**Kick-off: floor-standing arc-welding robot**

We supply integrators who build welding cells. They want a six-axis arc-welding robot with a hollow wrist, so that the torch cable no longer snags on fixtures. We will sell it complete with stand, wire feeder, spool and torch. Plan for 300 a year.

**Work.** Reach is 2,010 mm to the wrist centre. Payload is 6 kg, torch included, with its centre up to 100 mm in front of the mounting face and 80 mm off its axis. Seams lie on tables 800 to 1,000 mm high. The robot must sweep at least 300° round its stand, and the wrist must tilt the torch ±90° and turn it ±300°. The three main axes need at least 140°/s. Repeatability is ±0.1 mm.

**Site.** Two shifts a day, among spatter, fume and grinding dust, at 0 to 45 °C; IP54. The foot must stay within 600 mm square, on concrete. Complete with a full spool, the robot may weigh 350 kg at most. The arm must hold its position when power fails, and ISO 10218-1 applies.

**What it must fit**
- Some customers use their own frames, so the robot must unbolt from our stand. Their frames have four M16 threads on a 300 mm square.
- Torch: air-cooled, 350 A, on a face with a 44 mm pilot bore and six M4 on a 55 mm circle. Its cable is 36 mm thick and must not bend tighter than 108 mm radius.
- Feeder: 7 kg, with four M6 threads underneath at 100 by 110 mm. It carries welding potential and must be insulated from the robot.
- Spool: 15 kg of wire, 270 mm across, 100 mm wide, 50 mm bore. The wire takes a set if bent tighter than 150 mm radius.
- Our existing cabinet, with six 220 V three-phase servo drives.

**Cost.** Aim for a works cost of 9,000 euros without cabinet, feeder, torch and spool. Customers compare us with plain arms whose cable hangs outside, so the hollow wrist can't carry a large premium.

Processes and suppliers are open.

## Design

**What 2,010 mm and 6 kg ask of the joints**

I split the reach into 150 mm from waist to shoulder, an 850 mm lower arm and a forearm 990 mm long, set 200 mm above the elbow axis. Stretched out, that gives 150 + 850 + √(990² + 200²) = 2,010 mm.

The worst steady case is the arm held level at full reach. With 6 kg at the flange I estimate 799 N m at the shoulder and 228 N m at the elbow, still to be tested. The payload's 100 mm overhang adds 6 × 9.81 × 0.1 = 6 N m to each. At the wrist, the payload's centre lies √(183² + 80²) = 200 mm from the bend axis, which makes 12 N m, and 80 mm from the twist axis, which makes 4.7 N m.

**A plain chain of links, with no parallel bar**

A parallel bar would let the elbow's drive sit at the shoulder. That drive weighs 7.2 kg, so the move saves at most 7.2 × 9.81 × 0.85 = 60 N m of the 799. In return it adds a bar, a crank and their bearings, and it limits how far the arm leans back. I put the drive at the elbow. The lower arm stands on the turret's right, which leaves room for the shoulder motor on the left.

**Getting a stiff 36 mm cable through the wrist**

A closed wrist would have to hide the whole bend. At 108 mm radius the cable's outer side runs at 126 mm, so the housing would be far larger than the 104 mm ring I want near the seam. Instead the forearm is a tube at the rear and a beam on one side at the front. The cable leaves the tube, bows through the open and enters the wrist ring, which hangs on the beam. The bow leaves 464 mm of cable between mouth and wrist, and a tilt of 110° needs about 456 mm. A bell mouth of 34 mm radius guides the cable into the wrist, and a swivel in the torch mount keeps the twist axis from wringing it.

The motors of the last two axes could sit behind the roll axis and drive through nested tubes round the cable. That needs two more hollow shafts with large bearings, which the cost aim rules out. I lay both motors crosswise in the forearm and drive forward by belts. They weigh 2.6 kg and cost the elbow about 15 N m.

**Six drives from three motor sizes**

All motors have brakes to hold the arm when power fails. Rated torque is motor × ratio × efficiency, with 0.8 for cycloidal gears and 0.6 for sealed strain wave gears.

- Waist: 2 kW, 6.4 × 159.25 × 0.8 = 815 N m, set to 800. It lifts nothing and only accelerates.
- Shoulder: 2 kW, 6.4 × 161 × 0.8 = 824 N m, set to 820, against 805 needed.
- Elbow: 750 W, 2.4 × 126 × 0.8 = 242 N m, set to 240, against 234 needed.
- Roll: 200 W, 45 N m, against the payload's 12 and the one-sided beam's own weight.
- Bend: 200 W, limited to 25 N m by its reducer, against 12 and the wrist's own weight.
- Twist: 200 W, limited to 9 N m by its bevel gears and the bearings of its pinion. The allowed payload moment is 5.9 N m, against 4.7.

At 165, 160 and 200°/s the three main motors turn at about 4,380, 4,290 and 4,200 rpm. Their limits are 5,000, 5,000 and 6,000.

**Hollow joints at waist and forearm**

The waist carries eight cables and hoses through a 54 mm bore, so its cycloidal reducer is hollow. The motor stands 96 mm to the side and drives a 104-tooth centre gear through a 24-tooth pinion.

The roll axis must pass the torch cable and four motor leads inside a 70 mm sleeve. The bend axis's size 20 strain wave unit has only a 21 mm bore, and a unit with a 70 mm bore would be bought mainly for its hole. A small gearhead below the axis drives an 85-tooth hollow wheel through a 35-tooth pinion instead. I expect this choice to serve the cost aim most.

Such gears have play, so the roll and twist wheels are split and sprung. In the roll wheel, 12 springs of 76 N at 52 mm radius hold 48 N m, just above the rated 45.

**Iron low down, aluminium out along the arm**

Base and turret are ductile iron, which is stiff and cheap, and their weight sits near the waist. Lower arm, elbow, forearm and wrist are A356 aluminium, because their weight loads the shoulder. On the lower arm's slimmest section between the hubs, about 132 by 76 mm with 9 mm walls, the shoulder's full 2,400 N m peak gives about 25 MPa in bending.

At 300 a year, dies for castings of this size would not pay back. All ten castings are poured in sand. That asks for 1 to 1.5° of draft, 3 mm of stock on machined faces, and openings through which the cores are held and cleaned out. Gears and shafts are turned and hobbed, and brackets and flat covers are laser-cut sheet.

**A stand that doesn't lean**

The pedestal is 510 mm tall and puts the shoulder 990 mm above the floor, level with the work. It is welded from laser-cut plate and a 200 mm square tube with 8 mm walls, so it needs no pattern. Strength is no issue: an emergency stop, about 2,500 N m, gives 7 MPa in the tube, and S235 yields at 235. Stiffness decides. At 1,900 N m in hard starts the tube's bending moves a point at full reach by about 0.24 mm, and a 150 mm tube with the same wall would move it about 2.5 times as far. The foot is 500 mm square, and the robot sits on four M16 screws on the 300 mm square.

**Stops for the three main axes**

Polyurethane buffers, 40 mm across, meet cast lugs 1° past each end of travel on waist, shoulder and elbow.

The elbow's lugs are 48 mm thick. A full-speed overrun puts about 15 kN on one of them. At 40 mm that would make about 130 MPa at the root and might yield the lug locally at an edge. At 48 mm it makes 130 × (40/48)² = 90 MPa. The elbow casting is heat-treated to T6, which yields at about 165 MPa.

**Cables that take up the turns as twist**

Below the waist the harness hangs in a loop with 0.7 m free to twist, so ±165° comes to 236° a metre. The wrist leads have 0.4 m for ±150°, or 375° a metre. Both stretches are torsion cable, rated 360 and 540° a metre. Conduit, welding lead and gas hose climb outside the lower arm through ring guides. The wire hose hangs free from spool to feeder in bends of 150 mm or more.

The feeder stands behind the elbow on a 3 mm acetal plate, and its screws pass through insulating bushes.

**Building and servicing it**

The pedestal is welded and painted first. Reducer, base and cable sleeve are bolted under the turret, and this unit goes onto the pedestal. Shoulder drive and lower arm follow. Elbow and wrist are built on the bench and hoisted on, then come belts, feeder and torch. Each stretch of the harness goes in before its grips and covers close.

Matching notches at each joint take a key to set its zero. Ten screw plugs serve the grease rooms, and one side cover opens both belts.

**Check against the brief**

- Reach: met, 2,010 mm.
- Payload: not shown, to be tested. Shoulder and elbow keep only 2 to 3% of rated torque at full reach, by estimated loads, so long holds there will warm the motors. The loads must be worked out from weighed parts, and the motors' rating at 45 °C checked; a shortfall asks for a larger drive.
- Table height: met, shoulder at 990 mm. With the tool flange facing straight down the wrist works 336 to 536 mm higher, within the arm's 1,860 mm.
- Sweep and turn: met, 330° and ±360°. Tilt: the joint gives ±110°, but the cable leaves it open. The cable bow has only about 8 mm to spare at full tilt, and whether the cable keeps its 108 mm radius there is to be worked out and tested. Where it lies on the 34 mm curve of the bell mouth that radius is missed: its centre runs at 34 + 18 = 52 mm. Before release that curve must grow to at least 108 − 18 = 90 mm, and the bow must be worked out anew with it, which may cost a larger wrist ring or some of the tilt beyond the ±90° asked. The model doesn't have the larger curve yet.
- Snagging: not ruled out. The bow reaches 107 mm above the forearm's axis, the beam only 69 mm, so it needs a guard or a flatter path.
- Speed: 160°/s at the slowest main axis by the motors' limits, to be tested under load.
- Repeatability: to be tested. Above 48 N m at the roll and 9.8 N m at the twist the sprung wheels give way and play returns, so hard acceleration is less exact than welding.
- IP54 and temperature: to be tested. Life at two shifts a day has still to be calculated for reducers, belts and moving cables.
- Foot: met, 500 mm square. A corner anchor must hold 2,500 ÷ 0.58 = 4,300 N, for which the customer's concrete must be checked.
- Mass: about 300 kg by estimate, to be weighed.
- Holding without power: brakes on all six axes, to be tested.
- ISO 10218-1: to be assessed. The elbow lugs are the last thing that stops the forearm. By the sum above they take a full-speed overrun with a margin of 165 ÷ 90 = 1.8 to yield; that no edge yields locally is to be tested. The buffer must be replaced after such a hit. The waist's and shoulder's stops still need such a sum; the shoulder's drive alone can put 2,400 ÷ 0.149 = 16,100 N on one.
- Cabinet: 220 V fits. Whether its drives give waist and shoulder 10 A each, 30 A at peak, must be asked.
- Frame, torch, feeder and spool: met, on the given faces, except the torch cable's bending radius, which is missed at the bell mouth. The wire hose's bends are to be tested through the whole travel.
- Volume: met by processes that need only patterns and jigs.
- Works cost: not costed; quotes must be set against the 9,000 euros. Sand castings, the welded stand, three motor sizes and the geared roll axis serve it.

One more trade-off: tilting the wrist also turns the twist train, by 2.8° at the motor for each degree, and the controller must correct for it.

design.py (build123d, millimetres) builds the pieces and their assembly, and ends with product, the parts list, where each made piece names the folder of its shop programs. Its other words: bodies: what moves as one, the first standing still; joins: how the copies of a body hold; joints: a tree, each at 0 in the pose drawn; stops: copies that meet at the end of a range; couples: gears, screws, belts and cables; cables: drawn only; order: each copy with the way it comes from, and how far; show: about six seconds of the product at work; stands: false if it is held, hung or bolted down; mounted: what a wall, door or bench holds; yearly: how many are made in a year; spec: the ratings, loads, sizes and flows of such a product; drives: what moves each axis; tools: tool points with their payload. Part 1 of 7:

FILE: design.py
"""Six-axis hollow-wrist arc-welding robot, 6 kg at 2010 mm, on its pedestal, with feeder, spool and torch."""

import functools
import math
from bisect import bisect
from itertools import accumulate
from typing import NamedTuple

from build123d import *


# ---------------------------------------------------------------- standards
PITCH = {3: 0.5, 4: 0.7, 5: 0.8, 6: 1, 8: 1.25, 10: 1.5, 12: 1.75, 16: 2}  # ISO 261, coarse
CLEARANCE = {3: 3.4, 4: 4.5, 5: 5.5, 6: 6.6, 8: 9, 10: 11, 12: 13.5, 16: 18}  # ISO 273
HEAD = {3: 5.5, 4: 7, 5: 8.5, 6: 10, 8: 13, 10: 16, 12: 18, 16: 24}  # ISO 4762
SOCKET = {3: 2.5, 4: 3, 5: 4, 6: 5, 8: 6, 10: 8, 12: 10, 16: 14}
COUNTERBORE = {3: 6, 4: 8, 5: 10, 6: 11, 8: 15, 10: 18, 12: 20, 16: 32}
CORD, CORD_ROOM, CORD_DEPTH = 2, 2.6, 1.55  # O-ring cord, and the width and depth of its groove
FIT = 0.04  # comes off a spigot or shaft that slides into its bore
WIDE_FIT = 0.08  # play of a large milled fit that screws hold
PILOT_FIT = 0.02  # the same for the pilots that centre a motor or a gear
LEAD = 0.5  # lead-in chamfer
EDGE_BREAK = 0.3  # comes off the rims of castings and of the spool's bracket that a hand meets; they are drawn square
STOCK = 3  # machining allowance of the castings
DRAFT = 1.5
BACKLASH = 0.06  # comes off each gear's teeth
GLUE_GAP = 0.02  # play of a seat that takes retaining compound
CLAMP_GAP = 0.1  # left beside a bearing ring, so that the screws clamp the ring
GASKET_T, GASKET_SET = 1, 0.8  # as cut, and as squeezed
GRIP_SQUEEZE, GRIP_RIM = 0.6, 3  # rubber cable grips: what they are larger than their hole at each side, and their flange
CLIP_W, CLIP_T = 9, 0.7  # band of a worm-drive hose clip, DIN 3017


class Bolts(NamedTuple):
    """A group of screws. It is laid on the face where two pieces meet, whose normal points to the heads."""
    m: int
    length: float
    grip: float  # from that face to the heads
    spots: list
    pin: tuple = ()  # x, y and diameter of a dowel that clocks the joint
    slot: float = 0  # what the dowel's hole is longer than wide, on the heads' side

    @property
    def depth(self):
        return self.length - self.grip + 2 * PITCH[self.m]


class Mark(NamedTuple):
    """One of the two notches at a joint's rim that take the same key when the axis stands at zero. It is sunk in the plane, and runs outward from r."""
    plane: Plane
    angle: float
    r: float
    width: float
    depth: float


def polar(r, angle):
    return r * math.cos(math.radians(angle)), r * math.sin(math.radians(angle))


def circle_of(pcd, count, start=0.0):
    return [polar(pcd / 2, start + 360 * k / count) for k in range(count)]


def corners(dx, dy, x=0.0, y=0.0):
    return [(x + i * dx / 2, y + j * dy / 2) for i, j in ((1, 1), (-1, 1), (-1, -1), (1, -1))]


def radial(r, angle, z):
    """The plane at that radius from the Z axis that looks away from it."""
    return Plane((*polar(r, angle), z), x_dir=(0, 0, 1), z_dir=(*polar(1, angle), 0))


def face(way, x=0.0, y=0.0, z=0.0):
    """The plane through x, y, z that looks that way; its own x is X, or Y where it looks along X."""
    normal = [(1 if way[0] == "+" else -1) * (axis == way[1]) for axis in "XYZ"]
    return Plane((x, y, z), x_dir=(0, 1, 0) if way[1] == "X" else (1, 0, 0), z_dir=normal)


def behind(plane):
    return Plane(plane.origin, x_dir=plane.x_dir, z_dir=-plane.z_dir)


# ---------------------------------------------------------------- axes
PEDESTAL_H = 510
SHOULDER_X, SHOULDER_Z = 150, 480  # axis 2, from axis 1 and the base's face
ARM_L = 850  # axis 2 to axis 3
ROLL_Z = 200  # axis 3 to axis 4
FOREARM_L = 990  # axis 3 to the wrist's centre
FLANGE_X = 83  # wrist's centre to the tool flange
POSE = {"waist": 8, "shoulder": 9.5, "elbow": 24.5, "roll": 0, "bend": 56, "twist": 0}  # from arm upright, forearm level
LIMITS = {"waist": (-165, 165), "shoulder": (-70, 155), "elbow": (-80, 70), "roll": (-150, 150), "bend": (-110, 110), "twist": (-360, 360)}
OVERRUN = 1  # the buffers of axes 1 to 3 meet their stops so many degrees past each limit
BUFFER_D, BUFFER_H, BUFFER_BOLTS = 40, 19, Bolts(16, 30, 3, [(0, 0)])  # the screw's head is the stop pin, and the buffer a ring round it
LIFT_BOLTS, LIFT_SPOT = Bolts(12, 18, 0, [(0, 0)]), 30  # free threads for swivel eyes, which lift the robot or one of its castings
WIDE_KEY, NARROW_KEY, MARK_L = 8, 4, 20  # the keys that zero axes 1 to 3 and 4 to 6, and how far their notches run

# Each link has its own frame: X forward, Y to the robot's left, Z up.
BASE = Pos(0, 0, PEDESTAL_H) * Rot(0, 0, -90)
TURRET = BASE * Rot(0, 0, POSE["waist"])
ARM = TURRET * Pos(SHOULDER_X, 0, SHOULDER_Z) * Rot(0, POSE["shoulder"], 0)
ELBOW = ARM * Pos(0, 0, ARM_L) * Rot(0, POSE["elbow"], 0)
FOREARM = ELBOW * Pos(FOREARM_L, 0, ROLL_Z) * Rot(POSE["roll"], 0, 0)
WRIST = FOREARM * Rot(0, POSE["bend"], 0)
HAND = WRIST * Rot(POSE["twist"], 0, 0)


# ---------------------------------------------------------------- bought drives
class Servo(NamedTuple):
    square: float
    pilot: float
    pilot_h: float
    pcd: float
    m: int
    flange_t: float
    stator_l: float
    brake_l: float
    encoder_l: float
    shaft: float
    shaft_l: float
    collar: float  # the shaft's diameter behind its shoulder
    key: float
    key_top: float  # from the axis
    plug: float  # how far its plugs stand out

    @property
    def length(self):
        return self.stator_l + self.brake_l + self.encoder_l

    @property
    def spots(self):
        return circle_of(self.pcd, 4, 45)

    @property
    def shoulder(self):
        """Where a gear's hub seats, 1 clear of the standing pilot."""
        return self.pilot_h + 1


LARGE = Servo(130, 110, 6, 145, 8, 12, 100, 55, 52, 19, 50, 25, 6, 12, 55)  # axes 1 and 2
MEDIUM = Servo(80, 70, 3, 90, 5, 8, 78, 34, 23, 19, 35, 25, 6, 12, 12)  # axis 3
SMALL = Servo(60, 50, 3, 70, 4, 6, 52, 29, 16, 11, 30, 15, 4, 7, 8)  # axes 4 to 6
RATING_PLATE = (40, 26, 0.6)  # on the side of the large motors


class Cycloid(NamedTuple):
    """A two-stage cycloidal reducer. Its flange seats on z = 0, and its output looks along +z."""
    flange: float
    flange_t: float
    body: float
    below: float
    above: float
    carrier: float
    out: float
    hollow: float
    seal: float  # bore of the O-ring in the output's face
    ratio: float
    case: Bolts
    output: Bolts

    @property
    def ways(self):
        """The holes by which grease passes from the output's side through the reducer, and their diameter."""
        return circle_of(self.seal - self.seal / 6 - 2, 3, 60), self.seal / 12


DOWEL_SLOT = 1  # at axes 1 and 2 the pilot centres the joint, and the dowel, in a slot that points at it, sets only the angle
# Reducer 1's bearing allows a tilt of 2450 N m in starts and stops, and twice that in an emergency stop; the arm asks 1900 and 2500.
WAIST_GEAR = Cycloid(250, 20, 199, 16, 42, 176, 56, 71, 118, 36.75, Bolts(10, 35, 20, circle_of(233, 14, 180 / 14)),
                     Bolts(12, 40, 20, circle_of(142, 9), (-76, 0, 8), DOWEL_SLOT))
SHOULDER_GEAR = Cycloid(189, 20, 160, 20, 40, 138, 52, 30, 70, 161, Bolts(8, 35, 20, circle_of(175, 12, 15)),
                        Bolts(10, 40, 24, circle_of(104, 12, 15), (61, 0, 8), DOWEL_SLOT))
ELBOW_GEAR = Cycloid(136, 16, 113, 16, 34, 96, 44, 22, 40, 126, Bolts(5, 25, 16, circle_of(125, 12, 15)),
                     Bolts(8, 30, 18, circle_of(68, 8, 22.5), (41, 0, 6)))
SUMP_H = 2  # the recess inside a carrier's O-ring that the grease inlet opens into


class Wave(NamedTuple):
    """A closed strain wave unit with a hollow input shaft. Its flange seats on z = 0, and its output looks along +z."""
    flange: float
    flange_t: float
    body: float
    depth: float
    out: float
    length: float
    bore: float
    shaft: float
    out_d: float
    in_d: float
    ratio: float
    case: Bolts
    output: Bolts
    input: Bolts

    @property
    def tail(self):
        return self.out + 1 - self.length


BEND_GEAR = Wave(95, 8, 74, 25.5, 19, 51.5, 21, 26, 62, 34, 50, Bolts(3, 16, 8, circle_of(84, 12)),
                 Bolts(4, 16, 11.5, circle_of(46, 8, 22.5), (-23, 0, 4)), Bolts(3, 10, 7, circle_of(27.5, 6)))  # size 20
WAVE_INPUT_DEPTH = 4.5
OUTPUT_PROUD, OUTPUT_PILOT = 4, 3  # how far the output stands out of its case, and what the wrist takes of that


class Gearhead(NamedTuple):
    """A closed strain wave unit that takes a small motor on its back. Its flange seats on z = 0, and its output looks along +z."""
    flange: float
    flange_t: float
    body: float
    back: float  # to the motor's flange
    out: float
    out_d: float
    pilot: float  # bore in the output's face
    ratio: float
    case: Bolts
    output: Bolts


ROLL_GEAR = Gearhead(93, 9, 72, 30, 18, 52, 20, 50, Bolts(5, 16, 9, circle_of(82, 6)), Bolts(5, 20, 13, circle_of(32, 6)))  # size 20


class SplitWheel(NamedTuple):
    """A wheel along z with a narrow half behind it. Springs turn the half until the two hold the pinion's teeth by both flanks."""
    module: float
    teeth: int
    shift: float
    start: float
    joint: float  # where the half meets the wheel
    end: float
    hub: float  # the half turns on it
    spring_r: float
    spring: tuple  # outside, wire, free length, fitted length
    pocket: tuple  # width and corner of a spring's pocket, which is as long as the free spring
    ring: tuple  # the snap ring behind the half: thickness, width, diameter of its groove

    @property
    def tip(self):
        return self.module * (self.teeth / 2 + 1 + self.shift)

    @property
    def turn(self):
        """How far the half lags behind the wheel."""
        return math.degrees(2 * BACKLASH / (self.module * self.teeth / 2))

    @property
    def rate(self):
        """Of one spring, in N/mm."""
        outside, wire = self.spring[:2]
        return SPRING_G * wire ** 4 / (8 * (outside - wire) ** 3 * SPRING_COILS)

    @property
    def pocket_depth(self):
        return self.spring[0] / 2 + HALF_PLAY

    def pockets(self, way):
        """Those of the wheel (-1) or of its half (1), each as a place and an outline; a spring lies at each place, along y."""
        free, fitted = self.spring[2:]
        return [Rot(0, 0, 360 * k / SPLIT_SPRINGS + self.turn * (way > 0)) for k in range(SPLIT_SPRINGS)], oblong(self.pocket[0], free, self.pocket[1],
            self.spring_r, way * (free - fitted) / 2)

    def clocked(self, toward):
        """The turn at which a pinion's tooth at that angle stands in a gap, and touches the wheel."""
        return (toward + 180 / self.teeth) % (360 / self.teeth) + self.turn / 2

    @property
    def groove(self):
        return self.ring[2], self.start - self.ring[0] - 2 * HALF_PLAY, self.start


SPLIT_SPRINGS, SPRING_COILS, SPRING_G, HALF_PLAY = 12, 10, 81500, 0.05  # springs to a wheel, their active coils and shear modulus

BELT_PITCH, BELT_W, BELT_BACK, BELT_LAND = 3, 9, 0.8, 0.38  # HTD 3M
BELT_TOOTH = [(0.5, 1.1), (0.95, 0)]  # half a tooth: along the belt, below the land
GROOVE_D, GROOVE_DEPTH, PULLEY_FACE = 2, 1.3, 10.5
PULLEY_HUB, PULLEY_HUB_L, PULLEY_RIM = 22, 7, 1.2  # the bought motor pulleys


def pitch_r(teeth):
    return teeth * BELT_PITCH / (2 * math.pi)


class Belt(NamedTuple):
    """From the driven pulley at the origin to the motor's pulley on +x."""
    driven: int
    driver: int
    teeth: int

    @property
    def span(self):
        r1, r2 = pitch_r(self.driven), pitch_r(self.driver)
        b = self.teeth * BELT_PITCH - math.pi * (r1 + r2)
        return (b + math.sqrt(b * b - 8 * (r1 - r2) ** 2)) / 4

    @property
    def slant(self):
        return math.asin((pitch_r(self.driven) - pitch_r(self.driver)) / self.span)

    @property
    def phases(self):
        """The angles at which a tooth lies on the driven and on the driving pulley."""
        first = BELT_PITCH / 2
        return (math.degrees(math.pi / 2 - self.slant + first / pitch_r(self.driven)),
                math.degrees(math.pi / 2 - self.slant - (first - self.span * math.cos(self.slant)) % BELT_PITCH / pitch_r(self.driver)))


BEND_BELT, TWIST_BELT = Belt(44, 30, 327), Belt(72, 26, 294)

# ---------------------------------------------------------------- pedestal
FOOT_W, FOOT_CORNER, PLATE_T, ANCHORS, ANCHOR_HOLE = 500, 10, 20, corners(410, 410), 20
COLUMN_W, COLUMN_WALL, COLUMN_R = 200, 8, 16
TOP_W, TOP_CORNER, TOP_SKIM, TOP_ISLAND = 360, 20, 1, 180  # the top is skimmed round an island after welding
TOP_Z = PEDESTAL_H + TOP_SKIM - PLATE_T
VENTS, VENT_D = corners(100, 100), 8
GUSSET_T = 15
FOOT_GUSSET = [(0, 0), (145, 0), (145, 18), (18, 135), (0, 135)]
TOP_GUSSET = [(0, 0), (72, 0), (72, 12), (12, 110), (0, 110)]

# ---------------------------------------------------------------- base
BASE_W, BASE_CORNER, FOOT_Z, FOOT_TOP, PAD_W = 360, 30, 8, 30, 90
DRUM_R, SKIRT_R, SKIRT_TOP, BASE_H, BASE_WALL = 137, 170, 135, 245, 8
FLOOR = face("+Z")
BASE_BOLTS = Bolts(16, 45, 28, corners(300, 300))
BASE_PIN_HOLES, BASE_PIN_D = corners(300, 220), 8
BASE_PINS = BASE_PIN_HOLES[::2]
FLOOR_SEAT, FLOOR_D = face("-Z", z=FOOT_Z + 2), 344  # the plate that closes the base from below
EARTH_SEAT, EARTH_BOLTS = face("+Z", -112, -168, BASE_BOLTS.grip), Bolts(6, 12, 1, [(0, 0)])  # left bare of paint
DECK_UNDER, DECK_TOP, DECK_PILOT, DECK_SPOT = 134, 154, 4, 166
DECK = face("-Z", z=DECK_TOP)
SLEEVE_D, SLEEVE_BORE, SLEEVE_L, SLEEVE_FLANGE, SLEEVE_FLANGE_T = 60, 54, 143, 88, 8
SLEEVE_SEAT = face("-Z", z=DECK_UNDER)
SLEEVE_BOLTS = Bolts(5, 16, SLEEVE_FLANGE_T, circle_of(78, 4, 45))
WAIST_CABLE_R = 18  # the cables stand side by side in the sleeve, each with its diameter and angle
WAIST_CABLES = {"signal trunk": (12, 0), "power trunk": (14, 50), "motor 2": (10, 98), "encoder 2": (7, 134), "motor 1": (10, 171), "encoder 1": (7, 210),
                "gas": (10, 255), "welding": (14, 306)}
# At each end the harness lies in a rubber grip, which a hose clip squeezes onto the tongue of a bracket; the tongue keys it against turning.
HARNESS_D, HARNESS_L, HARNESS_CLIP_AT = 59, 20, 8.5  # the grip, and where its clip begins
TONGUE_W, TONGUE_T, TONGUE_R = 14, 3, 25  # the last: from the grip's axis
BASE_GRIP, BASE_GRIP_TURN = face("+X", -25, 111, 43), 206  # the fixed end, and how the cables lie in it
HARNESS_BOLTS, HARNESS_REACH = Bolts(5, 12, TONGUE_T, [(-8, 0), (8, 0)]), 19  # the last: from the screws to the bracket's back
BASE_GRIP_PAD = face("-Z", BASE_GRIP.origin.X + 4, BASE_GRIP.origin.Y - TONGUE_R - TONGUE_T + HARNESS_REACH, 128)  # under the deck
BATTERY_FACE = face("+Y", -24, 172, 76)
BATTERY_BOX, BATTERY_WINDOW, BATTERY_COVER, COVER_T = (172, 130), (104, 56), (132, 82), 2
BATTERY_BOLTS = Bolts(4, 10, GASKET_SET + COVER_T, corners(118, 68))
FLOOR_BOLTS = Bolts(4, 10, COVER_T, circle_of(332, 8, 22.5))
REAR_FACE = face("-X", -200, 0, 104)
REAR_BOX, REAR_WINDOW, REAR_PLATE, REAR_PLATE_T = (206, 205), (146, 124), (180, 160), 4
REAR_BOLTS = Bolts(5, 12, GASKET_SET + REAR_PLATE_T, corners(164, 144) + [(0, 72), (0, -72)])


class Socket(NamedTuple):
    """A heavy-duty connector of series B on the rear panel."""
    x: float
    pitch: float  # of its screws

    @property
    def spots(self):
        return corners(32, self.pitch)

    @property
    def window(self):
        return 34, self.pitch - 17


SOCKETS = [Socket(46, 130), Socket(-4, 83)]  # size 24 B for the motors, 10 B for the signals
SOCKET_BOLTS, SOCKET_DEPTH = Bolts(4, 8, 4, [(socket.x + x, y) for socket in SOCKETS for x, y in socket.spots]), 18
GLANDS, GLAND_M = [(-52, 28), (-52, -28)], 25  # welding lead and gas hose
STOP_RIB, RIM_CLEAR = (-172, 40, 259), 5  # outer X, width and top of the rib that the turret's buffer meets, and its gap to the turret
BOSS_ANGLE, BOSS_Z, BOSS_R, BOSS_D = 62, 185, 158, 40
BOSS_LIFTS = [radial(BOSS_R, a, BOSS_Z) for a in (BOSS_ANGLE, -BOSS_ANGLE)]
BOX_LIFTS = [face(way, -124, y, 182) for way, y in (("+Y", 101), ("-Y", -101))]
INLET_R, RISER_R, INLET_RIB = 138, 53, 22  # grease for reducer 1 goes in through a rib on the deck and rises to the sump
BASE_INLET, BASE_INLET_DEPTH, RISER = radial(INLET_R, -BOSS_ANGLE, 143), INLET_R - RISER_R + 5, polar(RISER_R, -BOSS_ANGLE)
BASE_MARK = Mark(face("+Z", z=BASE_H), -90, DRUM_R - 1, WIDE_KEY, 10)
PLUG_M, PLUG_PITCH, PLUG_L, PLUG_SPOT = 10, 1, 8, 18  # DIN 908 M10x1
BOARD_SIZE, BOARD_CORNER, BOARD_T, STANDOFF_L, BOARD_HOLES = (92, 46), 2, 1.6, 12, corners(84, 38)
CELL_HOLDER, CELL_PEGS = (30, 8), [(2.75, -6), (49.25, 6)]  # AA holder: its plus pin on the board, and its screw holes from there

# ---------------------------------------------------------------- turret
UPRIGHT = Plane((0, 0, 0), x_dir=(0, 0, 1), z_dir=(0, 1, 0))  # lofts that rise along Z and part at a Y
TURRET_ROWS = [(247, -137, 137, -137, 137, 2, 0), (275, -137, 140, -137, 137, 2, 0), (320, -135, 180, -130, 135, 2.4, 0),
               (370, -100, 222, -110, 125, 3, 0), (420, -20, 247, -100, 110, 3.5, 0), (470, 48, 254, -90, 90, 4, 0)]
TURRET_WALL, TRAY_FLOOR, TRAY_TOP, HORN_BACK = 12, 268, 288, 36
TURRET_RIGHT = [(-38, 700), (-38, 348, 40), (-150, 282), (-200, 282), (-200, 700)]  # Y, Z, radius: cleared for the lower arm
TURRET_LEFT = [(8, 620), (28, 480, 400), (60, 380, 300), (96, 312, 80), (145, 272), (200, 272), (200, 620)]  # the scoop's rim
RING_R = 112
BAND_R, BAND_H = DRUM_R + 2, 13  # the band round the foot of the skirt
SPIGOT_D = 252
WAIST_SEAT = face("-Z", z=DECK_TOP + WAIST_GEAR.out)
WAIST_MODULE, WAIST_PINION, WAIST_WHEEL, WAIST_TEETH_Z, WAIST_FACE = 1.5, 24, 104, 237, 14
WAIST_CENTRES = WAIST_MODULE * (WAIST_PINION + WAIST_WHEEL) / 2
GEAR_ROOM, GEAR_ROOF, PINION_ROOM, PINION_FLOOR = 190, 256, 44, 224
CENTRE_BORE, CENTRE_BEARING = 66, (80, 100, 10)  # the centre gear runs on one such bearing in reducer 1 and one in the roof
WAIST_SEAL, WAIST_SEAL_SEAT = (SLEEVE_D, 80, 8), face("-Z", z=GEAR_ROOF + CENTRE_BEARING[2] + 1)
HARNESS_SEAT, HARNESS_GRIP_L = face("-Z", z=TRAY_TOP - 2), 7  # the cables are held here, and turn with the turret
HARNESS_PAD = face("+Z", 0, TONGUE_R + HARNESS_REACH, TRAY_TOP)
ROOF_STEPS = [(CENTRE_BEARING[1] - 6, WAIST_SEAL_SEAT.origin.Z), (SLEEVE_D + 2, DECK_UNDER + SLEEVE_L + 1.5), (SLEEVE_BORE, TRAY_TOP)]  # diameter, top
WAIST_MOTOR_SEAT = face("+Z", -WAIST_CENTRES, 0, TRAY_TOP)
LARGE_BOLTS = Bolts(LARGE.m, 25, LARGE.flange_t, LARGE.spots)
PINION_L, PINION_HUB, PINION_WASHER = 44, 32, (6.6, 24, 3)
PINION_SCREW = Bolts(6, 16, LARGE.shoulder + PINION_L - LARGE.shaft_l + PINION_WASHER[2], [(0, 0)])
SPOOL_PAD = face("+Z", -20, 96, TRAY_TOP)
TRAY_GUIDE_PAD = face("+Z", -15, -82, TRAY_TOP)
STOP_LUG = face("-Z", 160, 0, STOP_RIB[2] + 1)  # low enough for the base's rib to pass under motor 1
SHOULDER_SEAT = face("-Y", SHOULDER_X, -40, SHOULDER_Z)
ADAPTER_SEAT = face("+Y", SHOULDER_X, 0, SHOULDER_Z)
ADAPTER_D, ADAPTER_T, ADAPTER_L, ADAPTER_BORE, ADAPTER_SPIGOT, ADAPTER_RECESS = 186, 14, 83, 96, 6, 196
ADAPTER_PILOT, ADAPTER_THROAT, ADAPTER_RIB = 100, 86, (8, 68)  # its pilot and the bore in that; thickness and height of its four ribs
ADAPTER_BOLTS = Bolts(8, 25, 12, [polar(83, a + b) for a in range(0, 360, 90) for b in (-12, 12)])
WAIST_OUTLET, WAIST_OUTLET_DEPTH = face("+Z", 14, 62, TRAY_TOP), TRAY_TOP - GEAR_ROOF + 1  # for the old grease
SHOULDER_OUTLET, SHOULDER_OUTLET_DEPTH = face("+X", SHOULDER_X + RING_R + 3, -17, SHOULDER_Z), RING_R - ADAPTER_PILOT / 2 + 5
TURRET_LIFT = face("+Z", SHOULDER_X, -17, SHOULDER_Z + RING_R - 3)
TURRET_MARKS = [Mark(face("-Z", z=TURRET_ROWS[0][0]), -BASE_MARK.angle, *BASE_MARK[2:]), Mark(SHOULDER_SEAT, 0, RING_R + 1, WIDE_KEY, 10)]

# ---------------------------------------------------------------- spool
SPOOL_AT = (-335, 224, 428)  # where its holder meets the bracket, on the turret
SPOOL_D, SPOOL_W, SPOOL_HUB, SPOOL_COVER_D = 270, 100, 50, 322
SPOOL_SEAT, SPOOL_THREAD, SPOOL_COVER_T = 22, 36, 3
WIRE_EXIT = (SPOOL_AT[1] + SPOOL_SEAT + SPOOL_W / 2, SPOOL_AT[2] + SPOOL_D / 2 - 3)  # Y, Z
SPOOL_HOLDER_FOOT = face("-Z", z=SPOOL_COVER_T)
SPOOL_BRACKET_T, SPOOL_BRACKET_R = 10, 15
SPOOL_BRACKET_BOLTS = Bolts(8, 25, SPOOL_BRACKET_T, [(-30, -4), (0, 6), (30, -4)])
SPOOL_HOLDER_BOLTS = Bolts(8, 25, SPOOL_BRACKET_T + SPOOL_COVER_T, circle_of(64, 4, 45))

# ---------------------------------------------------------------- lower arm
ARM_PARTING, ARM_WALL = -172, 9
ARM_ROWS = [(*row, 4.5, ARM_PARTING) for row in [
    (10, -98, 98, -214, -118), (65, -110, 84, -224, -126), (135, -120, 52, -231, -134), (220, -127, 33, -235, -137), (400, -143, 7, -236, -138),
    (610, -136, 3, -232, -138), (730, -112, 20, -220, -138), (795, -88, 44, -204, -135), (845, -70, 66, -190, -130)]]


class Hub(NamedTuple):
    z: float
    r: float
    inner: float  # Y of the rim that shrouds the reducer
    outer: float
    shroud: float
    opening: float
    cap: float
    cap_bolts: Bolts
    gear: Cycloid
    seat_y: float  # where the reducer's flange seats
    ring: tuple  # the steel ring under the screws' heads: bore, outside, thickness

    @property
    def web(self):
        return face("-Y", 0, self.seat_y - self.gear.out, self.z)

    @property
    def web_t(self):
        return self.gear.output.grip - self.ring[2]

    @property
    def ring_seat(self):
        return self.web.offset(self.web_t)

    @property
    def rim(self):
        return face("+Y", 0, self.inner, self.z)

    @property
    def cap_face(self):
        return face("-Y", 0, self.outer, self.z)


CAP_T, WEB_PILOT = 3, 4
HUB_WALL, CAP_FLANGE_T = 15, 11  # as the casting freezes, a hub's wall feeds the thinner flange under its cap
LOW_HUB = Hub(0, 113, -42, -222, 198, 136, 168, Bolts(5, 12, CAP_T, circle_of(154, 6)), SHOULDER_GEAR, SHOULDER_SEAT.origin.Y, (78, 130, 6))
TOP_HUB = Hub(ARM_L, 88, -62, -196, 146, 98, 128, Bolts(5, 12, CAP_T, circle_of(114, 6)), ELBOW_GEAR, -60, (44, 92, 5))
GATE_PAD, GATE_PAD_H = face("-Z", 0, ARM_PARTING, -LOW_HUB.r - 2), 22  # the runner is cut off here
LOW_BUFFER_R, LOW_BUFFER_ANGLES, TOP_BUFFER_R, TOP_BUFFER_ANGLE = 149, (85, 116), 112, -94  # about their axes, from X toward Z
ARM_BUFFERS = [face("+Y", x, y, hub.z + z) for hub, y, (x, z) in [(LOW_HUB, -82, polar(LOW_BUFFER_R, LOW_BUFFER_ANGLES[0])),
               (TOP_HUB, -92, polar(TOP_BUFFER_R, TOP_BUFFER_ANGLE)), (LOW_HUB, -82, polar(LOW_BUFFER_R, LOW_BUFFER_ANGLES[1]))]]
ARM_MARKS = [Mark(LOW_HUB.rim, *TURRET_MARKS[1][1:]), Mark(TOP_HUB.rim, 45, 83, WIDE_KEY, 7)]
MARK_PAD = (26, 18)  # across and along axis 2


class Stop(NamedTuple):
    """A cast lug on the side of turret or elbow. A buffer meets it when it has come to that angle, from X toward Z, in the sense of way."""
    angle: float
    way: int
    start: float  # from the axis
    end: float
    thick: float
    tip: float  # how far it stands to the right of the parting

    @property
    def grown(self):
        """What the draft adds to each side between the buffer and the parting."""
        return (self.tip - BUFFER_H + 6) * math.tan(math.radians(DRAFT))


SHOULDER_STOPS = [Stop(LOW_BUFFER_ANGLES[1] - LIMITS["shoulder"][0] + OVERRUN, 1, 120, 164, 32, 78),
                  Stop(LOW_BUFFER_ANGLES[0] - LIMITS["shoulder"][1] - OVERRUN, -1, 120, 157, 32, 78)]
# The drive's peak puts 5.4 kN on a stop of axis 3, and an overrun at full speed 15 kN, which is about 90 MPa at the lug's root.
# The elbow housing is heat-treated to T6 for this, and then yields at about 165 MPa.
ELBOW_STOPS = [Stop(TOP_BUFFER_ANGLE + LIMITS["elbow"][0] - OVERRUN, -1, 95, 125, 48, 88),
               Stop(TOP_BUFFER_ANGLE + LIMITS["elbow"][1] + OVERRUN, 1, 95, 125, 48, 88)]
ELBOW_STOP_ROOT, ELBOW_STOP_FILLET = 60, 6  # the radius that these lugs' flares run in to (their blocks run in 10 further), and their fillets
GUIDE_PAD = face("-Y", -35, -238, 215)
GUIDE_D, GUIDE_BORE, GUIDE_H, GUIDE_SPIGOT = 96, 62, 28, 69
BRACKET_T, BRACKET_R = 4, 5
GUIDE_BRACKET_BOLTS = Bolts(6, 12, BRACKET_T, [(-22, 0), (22, 0)])
GUIDE_BOLTS = Bolts(5, 16, BRACKET_T, circle_of(83, 4, 45))
GUIDE_REACH, GUIDE_DROP = 68, 28  # the ring's centre from the pad, and its seat below the screws
GUIDE_TAIL = BRACKET_T + 2  # its spigot's length
TRAY_RING = face("-Y", TRAY_GUIDE_PAD.origin.X, TRAY_GUIDE_PAD.origin.Y - GUIDE_DROP + GUIDE_TAIL, TRAY_TOP + GUIDE_REACH)
TRAY_CABLES = {"conduit": (36, 10, 0), "welding": (14, -18, -6), "gas": (10, -16, 14)}  # diameter, and place in that ring

# ---------------------------------------------------------------- elbow
ELBOW_OUTLINE = [(0, 0, 84), (112, 84, 30), (28, 84, 30)]  # circles X, Z, radius that its side wraps
ELBOW_WALL, ELBOW_LEFT = 8, 80
ELBOW_NECK = [(55, 14, 128, -54, 72, 5, 0), (100, 26, 144, -68, 86, 5, 0), (145, 44, 146, -88, 92, 5, 0), (195, 56, 144, -96, 96, 5, 0)]
ELBOW_SEAT = face("-Y", 0, TOP_HUB.seat_y, 0)
ELBOW_MOTOR_SEAT = face("+Y", 0, 20, 0)
ELBOW_THROAT, ELBOW_BOSS = MEDIUM.pilot - 2 * STOCK, 106
MEDIUM_BOLTS = Bolts(MEDIUM.m, 16, MEDIUM.flange_t, MEDIUM.spots)
BARREL_R, BARREL_BACK = 102, 44
ROLL_SEAT = face("+X", 148, 0, ROLL_Z)
ROLL_BEARING, ROLL_BEARING_X = (80, 165, 22), 145  # crossed roller bearing
ROLL_BEARING_SEAT = face("+X", ROLL_BEARING_X, 0, ROLL_Z)
ROLL_BEARING_BOLTS = Bolts(5, 25, ROLL_BEARING[2] - 5.4, circle_of(148, 10))
# The wheel's springs hold 48 N m, which is more than the rated torque of axis 4.
ROLL_PINION, ROLL_WHEEL = 35, SplitWheel(1.5, 85, 0, 114, 120, 131, ROLL_BEARING[0], 52, (6, 1.2, 20, 16), (10, 2.1), (2, 2.8, 78.2))
ROLL_DROP = ROLL_WHEEL.module * (ROLL_PINION + ROLL_WHEEL.teeth) / 2  # from axis 4 down to its motor
ROLL_BORE, ROLL_ROOM, ROLL_PINION_ROOM, ROLL_FLOOR = 72, 136, 60, face("+X", 110, 0, ROLL_Z)
ROLL_SEAL, ROLL_SEAL_HOLE = (ROLL_WHEEL.hub, 100, 10), 68
# A gland shuts the back of the barrel: the roll cover squeezes a rubber grip onto the liner's rim, round the liner and the wrist's leads.
ROLL_COVER_SEAT, ROLL_COVER_D, ROLL_COVER_T = face("-X", 80, 0, ROLL_Z), 108, 3
ROLL_GLAND, ROLL_GRIP_SET = (76, 14), 1  # its bore and depth; what the cover squeezes the grip by
ROLL_COVER_BOLTS = Bolts(4, 12, ROLL_COVER_T, circle_of(94, 3, 30))
GEARHEAD_SEAT, GEARHEAD_DEPTH = face("-X", 94, 0, ROLL_Z - ROLL_DROP), ROLL_GEAR.out - OUTPUT_PROUD + 1
RECESS_D, CHANNEL_W, CHANNEL_Y, CHANNEL_FLOOR, CHANNEL_WALL, TROUGH_D = 160, 112, 6, 72, 7, 98  # motor 4 lies in them
LEAD_WAY, LEAD_WINDOW = face("+Z", 48, 48, CHANNEL_FLOOR - CHANNEL_WALL), (56, 20, 6)  # the leads of motors 4 to 6 rise here
POWER_LEAD, ENCODER_LEAD = 7, 6
WINDOW_CABLES = {"encoder 4": (ENCODER_LEAD, -22, 3), "motor 4": (POWER_LEAD, -14, -3), "motor 5": (POWER_LEAD, 21, -3), "motor 6": (POWER_LEAD, 13, 3),
                 "encoder 6": (ENCODER_LEAD, 5, -3), "encoder 5": (ENCODER_LEAD, -3, 3)}
WRIST_LEADS, LINER_CABLE_R, LEADS_ANGLE = ("encoder 5", "motor 5", "encoder 6", "motor 6"), 29.5, 250  # side by side round liner and guide tube
LINER_CABLES, SADDLE_CABLES = ({name: LEADS_ANGLE + (k - 1.5) * step for k, name in enumerate(WRIST_LEADS)} for step in (25, 18))
ELBOW_COVER_FACE = face("+Y", 0, ELBOW_LEFT, 0)
ELBOW_COVER_H, CUP_AF, CUP_H, COVER_WALL = 24, 134, 92, 4
ELBOW_COVER_BOLTS = Bolts(4, 25, 17, [polar(76, 45), polar(76, 135), polar(76, 225), (127, -99), (28, -106), (107, -27)])
FEEDER_PAD, FEEDER_PAD_W, FEEDER_PAD_H = face("-X", -88, 42, 10), 72, 70  # under the feeder, beside the rear stop
FEEDER_BRACKET_T, FEEDER_BRACKET_R = 8, 12
FEEDER_BRACKET_BOLTS = Bolts(8, 20, FEEDER_BRACKET_T, corners(48, 44))
ENTRY_FACE = face("+X", ROLL_SEAT.origin.X, 5, 54)
ENTRY_PAD, ENTRY_D = (112, 62), 40
ENTRY_BOLTS = Bolts(6, 16, BRACKET_T, corners(88, 36))
ENTRY_RING_Y, ENTRY_REACH, ENTRY_RISE = -126, 58, 46
ENTRY_X, ENTRY_Z = ENTRY_FACE.origin.X + ENTRY_REACH, ENTRY_FACE.origin.Z + ENTRY_RISE
ENTRY_RING, RING_CABLES = face("-Y", ENTRY_X, ENTRY_RING_Y + GUIDE_TAIL, ENTRY_Z), {"conduit": (36, 0, 6), "gas": (10, 4, -22)}
ENTRY_HOLE, ENTRY_CABLES = behind(ENTRY_FACE.offset(BRACKET_T)), {"power trunk": (14, -8, 0), "signal trunk": (12, 9, 0)}
ELBOW_OUTLET, ELBOW_OUTLET_DEPTH = face("-Z", 0, -30, -82), 50  # for the old grease
ROLL_PORTS, ROLL_PORT_DEPTH = [face("-Y", ROLL_WHEEL.joint, -93, ROLL_Z + z) for z in (-35, 35)], 39  # grease inlet and outlet
ELBOW_MARK = Mark(ELBOW_SEAT, -ARM_MARKS[1].angle, *ARM_MARKS[1][2:])
TOP_PAD = (60, 70, 112)  # length, width and height over axis 4
BARREL_PAD, BARREL_PAD_SIZE = face("+Y", 86, 106, ROLL_Z - 10), (48, 22, 4)  # on the barrel's left side
ELBOW_LIFT = face("+Z", 110, 0, ROLL_Z + TOP_PAD[2] - 2)
NOSE_BOLTS, NOSE_L, NOSE_STEP = Bolts(6, 35, 21, circle_of(180, 6)), 49, ROLL_BEARING_X + ROLL_BEARING[2] + 1 - ROLL_SEAT.origin.X
ROLL_FLANGE_D, ROLL_FLANGE_T, ROLL_PILOT, ROLL_PILOT_H = 146, 35, 80, 4
NOSE_PROFILE = [(ROLL_BEARING[1] / 2 + 0.1, 0, LEAD), (BARREL_R, 0, LEAD), (BARREL_R, 20), (98, 28), (90, 35), (82, 37), (82, NOSE_L, 2),
                (ROLL_FLANGE_D / 2 + 1, NOSE_L, LEAD), (ROLL_FLANGE_D / 2 + 1, NOSE_STEP), (ROLL_BEARING[1] / 2 + 0.1, NOSE_STEP)]
ROLL_FLANGE_BOLTS = Bolts(5, 45, ROLL_BEARING[2] + 13, circle_of(97, 10))  # through flange and inner ring into the wheel
ROLL_FLANGE_MARK = Mark(face("+Z", z=ROLL_FLANGE_T), 90, ROLL_FLANGE_D / 2 - 1, NARROW_KEY, 10)
NOSE_MARK = ROLL_FLANGE_MARK._replace(plane=face("+Z", z=NOSE_L), depth=3)
LINER_D, LINER_BORE, LINER_START, LINER_RIM, LINER_NOSE = 50, 40, 46, 4, 14  # it stands still, and the guide tube turns on its nose
ROLL_SLEEVE_D, ROLL_SLEEVE_WALL, ROLL_SLEEVE_L = 70, 1.5, 220  # it keeps the wrist's leads in one layer, and off the bores and the cast wall
MOTOR_PLATE, MOTOR_PLATE_T, MOTOR_TRAVEL = (66, 90), 4, 4
MOTOR_PLATE_BOLTS = Bolts(4, 12, MOTOR_PLATE_T, corners(46, 76))
SMALL_BOLTS = Bolts(SMALL.m, 10, SMALL.flange_t, SMALL.spots)
PULLEY_LIP = 2

# ---------------------------------------------------------------- feeder
FEEDER_BOX = (-245, -38, -35, 137, 115, 300)  # X, Y and Z, on the elbow
FEEDER_SPLIT = 42  # Y of the wall between motor and rolls
FEEDER_LATCHES = (-78, -200)
FEEDER_SIDE, FEEDER_LID_BOLTS = face("+Y", -145, FEEDER_BOX[3] - 2, 231), Bolts(4, 8, 2, corners(182, 98))
INSULATOR, INSULATOR_T, BUSH = (130, 160, 8), 3, (6.2, 9, 24, 2)  # plate under the feeder; its screws' bushes: bore, shank, flange, flange thickness
FEEDER_WASHER = (6.6, BUSH[2], 3)  # steel; at the screws' 6 N m (5 kN) it puts 13 MPa on the bush
FEEDER_BOLTS = Bolts(6, 25, INSULATOR_T + FEEDER_BRACKET_T + BUSH[3] + FEEDER_WASHER[2], corners(100, 110))
FEEDER_SEAT = face("-Z", -180, 50, FEEDER_BOX[4])

# ---------------------------------------------------------------- forearm
SIDEWAYS = face("-Y")  # lofts that run along X, with their height toward the side cover
FOREARM_ROWS = [(-780, -56, 56, -56, 56, (2, 2), 0), (-690, -56, 56, -56, 56, (2, 2), 0), (-615, -57, 57, -55, 68, (2.3, 2), 2),
                (-545, -59, 59, -54, 110, (3, 2), 10), (-480, -61, 61, -53, 150, (4, 2), 15), (-380, -64, 64, -51, 170, (5, 2), 20),
                (-270, -66, 66, -48, 170, (6, 2.2), 30), (-132, -69, 69, -40, 170, (6, 2.5), 45)]
FOREARM_WALL, FOREARM_END, DECK_T = 5, -135, 11
ROOT, ROOT_T = face("+X", ROLL_BEARING_X + ROLL_BEARING[2] + ROLL_FLANGE_T - FOREARM_L), 17
ROOT_HOLE, ROOT_SINK = 7, 10.6  # the tube is in the way of a drill, so these are counterbored from behind
ROOT_BOLTS = Bolts(6, 20, 9, circle_of(130, 8, 22.5), (65, 0, 6))
MOUTH = [(-398, 70), (-326, -2, 60), (-284, -46, 40), (-100, -46), (-100, 70)]  # X, Y, radius: where the tube ends beside the beam
MOUTH_D, MOUTH_Y = 56, 19
MOUTH_FACE = Plane((*MOUTH[0], 0), x_dir=(MOUTH[1][0] - MOUTH[0][0], MOUTH[1][1] - MOUTH[0][1], 0), z_dir=(1, 1, 0))
TUBE_START, TUBE_STRAIGHT, TUBE_BEND, TUBE_BEND_R = ROOT.origin.X - ROLL_PILOT_H, 135, 8, 150  # the torch cable's tube steps aside past the motors
TUBE_SLANT = (MOUTH_Y - 2 * TUBE_BEND_R * (1 - math.cos(math.radians(TUBE_BEND)))) / math.sin(math.radians(TUBE_BEND))
TUBE_BORE, TUBE_LAST = 46, 183  # the last: its last straight, before the end is cut to the mouth's slant
SADDLE, SADDLE_L, SADDLE_T = face("+X", -500, MOUTH_Y), 16, 11  # the wrist's leads are clipped to the tube here, and turn with it
TRIM_LIP, TRIM_L = 2, 6  # the rubber trim between tube and mouth
FOREARM_PAD = (-495, 34, 18, 56)  # X, length, height and Y of the pad on its left side
SIDE = face("-Y", 0, -105, 0)  # the side cover's face
BEND_MOTOR_SEAT, TWIST_MOTOR_SEAT = (face("-Y", -belt.span, SIDE.origin.Y, 0) for belt in (BEND_BELT, TWIST_BELT))
LAP, LAP_START = face("+Y", -165, -80, 0), -196  # the bend housing laps the beam
LAP_BOLTS = Bolts(8, 35, 22, [(-5, -34), (-5, 0), (-5, 34)])
LAP_PINS, LAP_PIN_D = [(-19, -20), (17, 20)], 6
LAP_GASKET = (LAP.origin.Y - SIDE.origin.Y, 128)
SIDE_COVER_ROWS = [(x, -w, w, -h, h, 5, 0) for x, w, h in [(-536, 54, 30), (-465, 58, 36), (-420, 60, 39.5), (-360, 62, 41), (-170, 66, 41),
                                                           (-115, 60, 41), (-65, 53, 41), (-10, 54, 41), (54, 54, 41)]]
SIDE_COVER_SPOTS = [(x, side * z) for x, z in [(-482, 46), (-401, 53), (-310, 55), (-160, 58), (-45, 46)] for side in (1, -1)]
SIDE_COVER_BOLTS = Bolts(4, 16, 9, SIDE_COVER_SPOTS)
FOREARM_COVER_BOLTS, HOUSING_COVER_BOLTS = (SIDE_COVER_BOLTS._replace(spots=[spot for spot in SIDE_COVER_SPOTS if (spot[0] > LAP_START) == ahead])
                                            for ahead in (False, True))
NOSE_R = 56
HOUSING_WAIST = [(-199, 66, 9), (-135, 67, 60), (-70, 50, 60), (0, 50)]  # X, half its height, radius
HOUSING_POCKET = (62, 80, 12, -92)  # length, height, corner, X
BEND_SEAT = face("+Y", 0, -82, 0)
HOUSING_FACE = BEND_SEAT.origin.Y + BEND_GEAR.out - OUTPUT_PROUD
NOSE_PAD = (38, 60)  # length and top of the pad that carries the mark of axis 5
HOUSING_MARK = Mark(face("+Y", 0, HOUSING_FACE), -90, NOSE_R - 3, NARROW_KEY, 8)

# ---------------------------------------------------------------- wrist
WRIST_FACE = face("+Y", 0, BEND_SEAT.origin.Y + BEND_GEAR.out, 0)
WRIST_BOLTS = BEND_GEAR.output._replace(spots=BEND_GEAR.output.spots[1:7])  # the pinion shaft passes where two would be
DISC_R, WRIST_D, WRIST_TOP, WRIST_BORE = 54, 104, 27, 44
WRIST_PAD = (43, 20, 22, 55)  # X, length, height and Y of the pad on the ring's left side
WRIST_BACK = face("-Y", 0, WRIST_FACE.origin.Y - OUTPUT_PILOT)
WRIST_MARK = Mark(WRIST_BACK, -HOUSING_MARK.angle, *HOUSING_MARK[2:])
CAP_SEAT = face("+X", 58)
WRIST_CAP_L, CAP_EAR = 17, (58, 5, 21, 10)  # the ear that seals the pinion's room: radius, thickness, half its angle, width of the cut round it
WRIST_CAP_BOLTS = Bolts(4, 20, 12, circle_of(92, 8, 22.5))
# The wheel's springs hold 9.8 N m, which is more than the rated torque of axis 6.
TWIST_PINION, TWIST_WHEEL = 14, SplitWheel(1, 70, -0.3, 41, 45, 52, 50, 28.5, (3, 0.6, 11, 8), (4.4, 1.1), (1.5, 2.3, 48.8))
PINION_Y, TWIST_FLOOR = -TWIST_WHEEL.module * (TWIST_PINION + TWIST_WHEEL.teeth) / 2, TWIST_WHEEL.start - 1
BEVEL_MODULE, BEVEL_SMALL, BEVEL_LARGE, BEVEL_FACE, BEVEL_BORE, BEVEL_HUB = 1, 16, 24, 4.5, 8, 15
BEVEL_SMALL_BACK, BEVEL_LARGE_BACK = 23, 19  # from the apex
BEVEL_BACKLASH, CROSS_SHIM = 0.02, (8.1, 14, 0.5)  # the pair is lapped, and a shim behind each gear sets it to this play
BEVEL_POCKET = (-BEND_GEAR.shaft / 2 - 1.5, 19.5, BEND_GEAR.shaft + 3, -28.5)  # X from and to, width, floor; 1.5 clear of reducer 5's shaft
WRIST_RING = 54  # bore of the O-ring round the pocket, on reducer 5's output
CROSS_SEAL = (14, BEND_GEAR.bore + 0.2, 3)  # keeps the grease from the belts; the pulley's bearing backs it
B698, B6801, B6900 = (8, 19, 6), (12, 21, 5), (10, 22, 6)  # bore, outside, width
PINION_BEARINGS, PINION_SEAT = (21, TWIST_FLOOR - B698[2]), B698[1] + GLUE_GAP  # the bevel gear's thrust points away from their shoulder, so they are bonded in
BEVEL_SHIM = (8.1, 10.4, PINION_BEARINGS[0] - BEVEL_LARGE_BACK)  # bore, outside, length
INNER_SPACER, OUTER_SPACER = ((*size, PINION_BEARINGS[1] - PINION_BEARINGS[0] - B698[2]) for size in ((8.1, 11), (16, 18.9)))
ROLLER, ROLLER_X = (60, 76, 8), TWIST_WHEEL.end + 1  # slim crossed roller bearing
SPINDLE_SEAL, SPINDLE_SEAL_X = (TWIST_WHEEL.hub, 58, 4), 33.5  # keeps the grease from the torch cable
FLANGE_SEAL, FLANGE_D, FLANGE_T, FLANGE_SOCKET = (65, 80, 8), 82, 7, 3
WRIST_INLET, WRIST_INLET_D = face("-X", 3 - DISC_R, -53), 5  # grease goes to the bevel gears, and through the pinion's open bearings to the wheel
WRIST_OUTLET_ANGLE, WRIST_OUTLET_X, WRIST_OUTLET_R = 45, 46, WRIST_D / 2 - 1
WRIST_OUTLET = Plane((WRIST_OUTLET_X, *polar(WRIST_OUTLET_R, WRIST_OUTLET_ANGLE)), x_dir=(1, 0, 0), z_dir=(0, *polar(1, WRIST_OUTLET_ANGLE)))
WRIST_PORT_DEPTHS = BEVEL_POCKET[0] - WRIST_INLET.origin.X + 1, WRIST_OUTLET_R - ROLLER[1] / 2 + 3
FLANGE_MARK = Mark(face("+Z", z=FLANGE_X), 90, FLANGE_D / 2 - 1, NARROW_KEY, FLANGE_T)
CAP_MARK = FLANGE_MARK._replace(plane=face("+Z", z=CAP_SEAT.origin.X + WRIST_CAP_L), r=FLANGE_SEAL[1] / 2 + 5, depth=3)
SPINDLE_END = face("+X", ROLLER_X + ROLLER[2] + FLANGE_SOCKET)
SPINDLE_BOLTS = Bolts(3, 20, 15, circle_of(52, 6))
TOOL_FACE = face("+X", FLANGE_X)
TOOL_BOLTS = Bolts(4, 25, 17, circle_of(55, 6, 30), (33.5, 0, 4))
TOOL_PILOT_H = 6
# The wrist's liner has a bell mouth, over which the torch cable's centre bends at a radius of 52; the cable asks for 108.
BELL_X, BELL_L, BELL_R, BELL_D, BELL_RIM = 22, 16, 34, 52, 2  # where it begins, its length, radius and outside; the rim behind the seal
BELL_FLOOR = BELL_X - 1.5
TORCH_ADAPTER_D, TORCH_ADAPTER_L, TORCH_BORE, TORCH_COLLAR = 76, 28, 40, 4  # its collar keeps the torch off the flange
TORCH_D, TORCH_SCREW_X, TORCH_TURN = 86, 18, -72  # the radial screws from the flange; the neck's turn about axis 6
TORCH_SLEEVE = (4.3, 7, 10, 1)  # steel, it takes a tool screw's load past the adapter: bore, shank, flange, flange thickness
SLEEVE_TIGHT = 0.08  # what it is larger than its hole
TORCH_INSERT, TORCH_PIN = (8, 1, 10), (32, 0, 5)  # a radial screw's steel insert: thread, pitch, length; the dowel that clocks the torch
SWIVEL = (50, 110)  # from and to: the cable's rotary coupling in the shock mount, which keeps the turns of axis 6 out of the cable

NECK_D, NECK_L, NECK_R, NECK_ANGLE, NECK_END, NOZZLE_L = 20, 300, 70, 45, 32, 88
BEND_BELT_Y, TWIST_BELT_Y = -118.75, -131.25
CROSS_KEY = (3, 10, 1.2)  # width, length, height over the shaft
CROSS_WASHER, CROSS_TURN = (4.3, 15, 1.5), 180 / BEVEL_SMALL


# ================================================================ features
def broken(points):
    """An outline with its chamfers worked in; a point is (r, z) or (r, z, chamfer)."""
    out = []
    for before, point, after in zip(points[-1:] + points[:-1], points, points[1:] + points[:1]):
        if len(point) == 2:
            out.append(point)
            continue
        for other in (before, after):
            share = point[2] / math.dist(point[:2], other[:2])
            out.append(tuple(a + (b - a) * share for a, b in zip(point[:2], other[:2])))
    return out


def shape(points):
    """A face with rounded corners; a point is (x, y) or (x, y, radius)."""
    flat = [p[:2] for p in points]
    turning = sum(a[0] * b[1] - a[1] * b[0] for a, b in zip(flat, flat[1:] + flat[:1]))
    with BuildSketch() as sketch:
        Polygon(*(flat if turning > 0 else flat[::-1]), align=None)
        for x, y, radius in (p for p in points if len(p) == 3):
            fillet(sketch.vertices().sort_by_distance((x, y, 0))[0], radius)
    return sketch.sketch


def spun(points, plane=Plane.XY):
    """A solid of revolution about the plane's normal, with rounded corners."""
    return plane * Solid.revolve(Plane.XZ * shape(points).face(), 360, Axis.Z)


def turned(points, plane=Plane.XY):
    """The same with chamfers."""
    return spun(broken(points), plane)


def slab(sketch, plane, start, end):
    return Solid.extrude(plane.offset(start) * sketch.face(), plane.z_dir * (end - start))


def block(x0, x1, y0, y1, z0, z1):
    return Solid.make_box(x1 - x0, y1 - y0, z1 - z0, Plane((x0, y0, z0)))


def oblong(w, h, r, x=0.0, y=0.0):
    return shape([(*p, r) for p in corners(w, h, x, y)])


def drafted(sketch, plane, height, edge=0.0, draft=DRAFT):
    """A pad that stands on the plane, with draft and a rounded top edge."""
    with BuildPart() as pad:
        with BuildSketch():
            add(sketch)
        extrude(amount=height, taper=draft)
        if edge:
            fillet(pad.faces().sort_by(Axis.Z)[-1].edges(), edge)
    return plane * pad.solid()


def straddling(sketch, plane, up, down, edge=0.0):
    """A pad that is drafted both ways from the mould's parting."""
    with BuildPart() as pad:
        with BuildSketch() as middle:
            add(sketch)
        extrude(amount=up, taper=DRAFT)
        extrude(middle.sketch, amount=-down, taper=DRAFT)
        if edge:
            fillet([e for k in (0, -1) for e in pad.faces().sort_by(Axis.Z)[k].edges()], edge)
    return plane * pad.solid()


def blend(casting, solid, radius):
    """Adds a solid to a casting, with a fillet round the seam."""
    add(solid)
    fillet(casting.edges(Select.NEW), radius)


def cut(*solids):
    add(list(solids), mode=Mode.SUBTRACT)


def holes(plane, spots, d, start, end):
    cut(*(plane * Solid.make_cylinder(d / 2, end - start, Plane((x, y, start))) for x, y in spots))


def spot_face(plane, d, height=2 * STOCK):
    holes(plane, [(0, 0)], d, 0, height)


def bore(plane, d, depth, sealed=False):
    """A seat with its lead-in; a sealed one has a rebate for an O-ring at its mouth."""
    r = d / 2
    mouth = [(r, -CORD_DEPTH), (r + CORD_ROOM, -CORD_DEPTH), (r + CORD_ROOM, 0)] if sealed else [(r, -LEAD), (r + LEAD, 0)]
    cut(turned([(0, -depth), (r, -depth), *mouth, (0, 0)], plane))


def pin_length(d):
    return 2 * d


def tapped(plane, bolts, depth=None):
    holes(plane, bolts.spots, bolts.m, -(depth or bolts.depth), 0)
    if bolts.pin:
        holes(plane, [bolts.pin[:2]], bolts.pin[2], -bolts.pin[2] - 1, 0)


def dowel_slot(bolts):
    x, y, d = bolts.pin
    with BuildSketch() as slot:
        with Locations((x, y)):
            SlotCenterToCenter(bolts.slot, d + 0.02, rotation=math.degrees(math.atan2(y, x)))
    return slot.sketch


def cleared(plane, bolts, sink=0.0):
    """Clearance holes, counterbored so far above the heads' face."""
    holes(plane, bolts.spots, CLEARANCE[bolts.m], 0, bolts.grip)
    if sink:
        holes(plane, bolts.spots, COUNTERBORE[bolts.m], bolts.grip, bolts.grip + sink)
    if bolts.slot:
        cut(slab(dowel_slot(bolts), plane, 0, bolts.pin[2] + 1))
    elif bolts.pin:
        holes(plane, [bolts.pin[:2]], bolts.pin[2] + 0.02, 0, bolts.pin[2] + 1)


def port(plane, depth):
    """A grease port for a screw plug."""
    spot_face(plane, PLUG_SPOT)
    holes(plane, [(0, 0)], PLUG_M, -PLUG_L - 2 * PLUG_PITCH, 0)
    holes(plane, [(0, 0)], PLUG_M - PLUG_PITCH, -depth, 0)


def sump(plane, gear):
    holes(plane, [(0, 0)], gear.seal - CORD, -SUMP_H, 0)


def notch(mark):
    with BuildSketch() as slot:
        with Locations((mark.r + MARK_L / 2, 0)):
            SlotCenterToCenter(MARK_L, mark.width)
    cut(slab(Rot(0, 0, mark.angle) * slot.sketch, mark.plane, -mark.depth, 0))


def stop_outline(stop, start, end, grown):
    return Rot(0, 0, stop.angle) * oblong(end - start + 2 * grown, stop.thick + 2 * grown, 6, (start + end) / 2, stop.way * (BUFFER_D + stop.thick) / 2)


def stop_lug(stop, axis, web):
    """A lug, and the web (from a radius, up to a height) that ties it in under the arm's hub. Both stand on the mould's parting."""
    grown = stop.grown
    parts = [(stop_outline(stop, stop.start, stop.end, grown), stop.tip, 2), (stop_outline(stop, web[0], stop.start + 14, grown - 1), web[1], 0)]
    return [straddling(outline, axis, top, STOCK, edge) for outline, top, edge in parts]
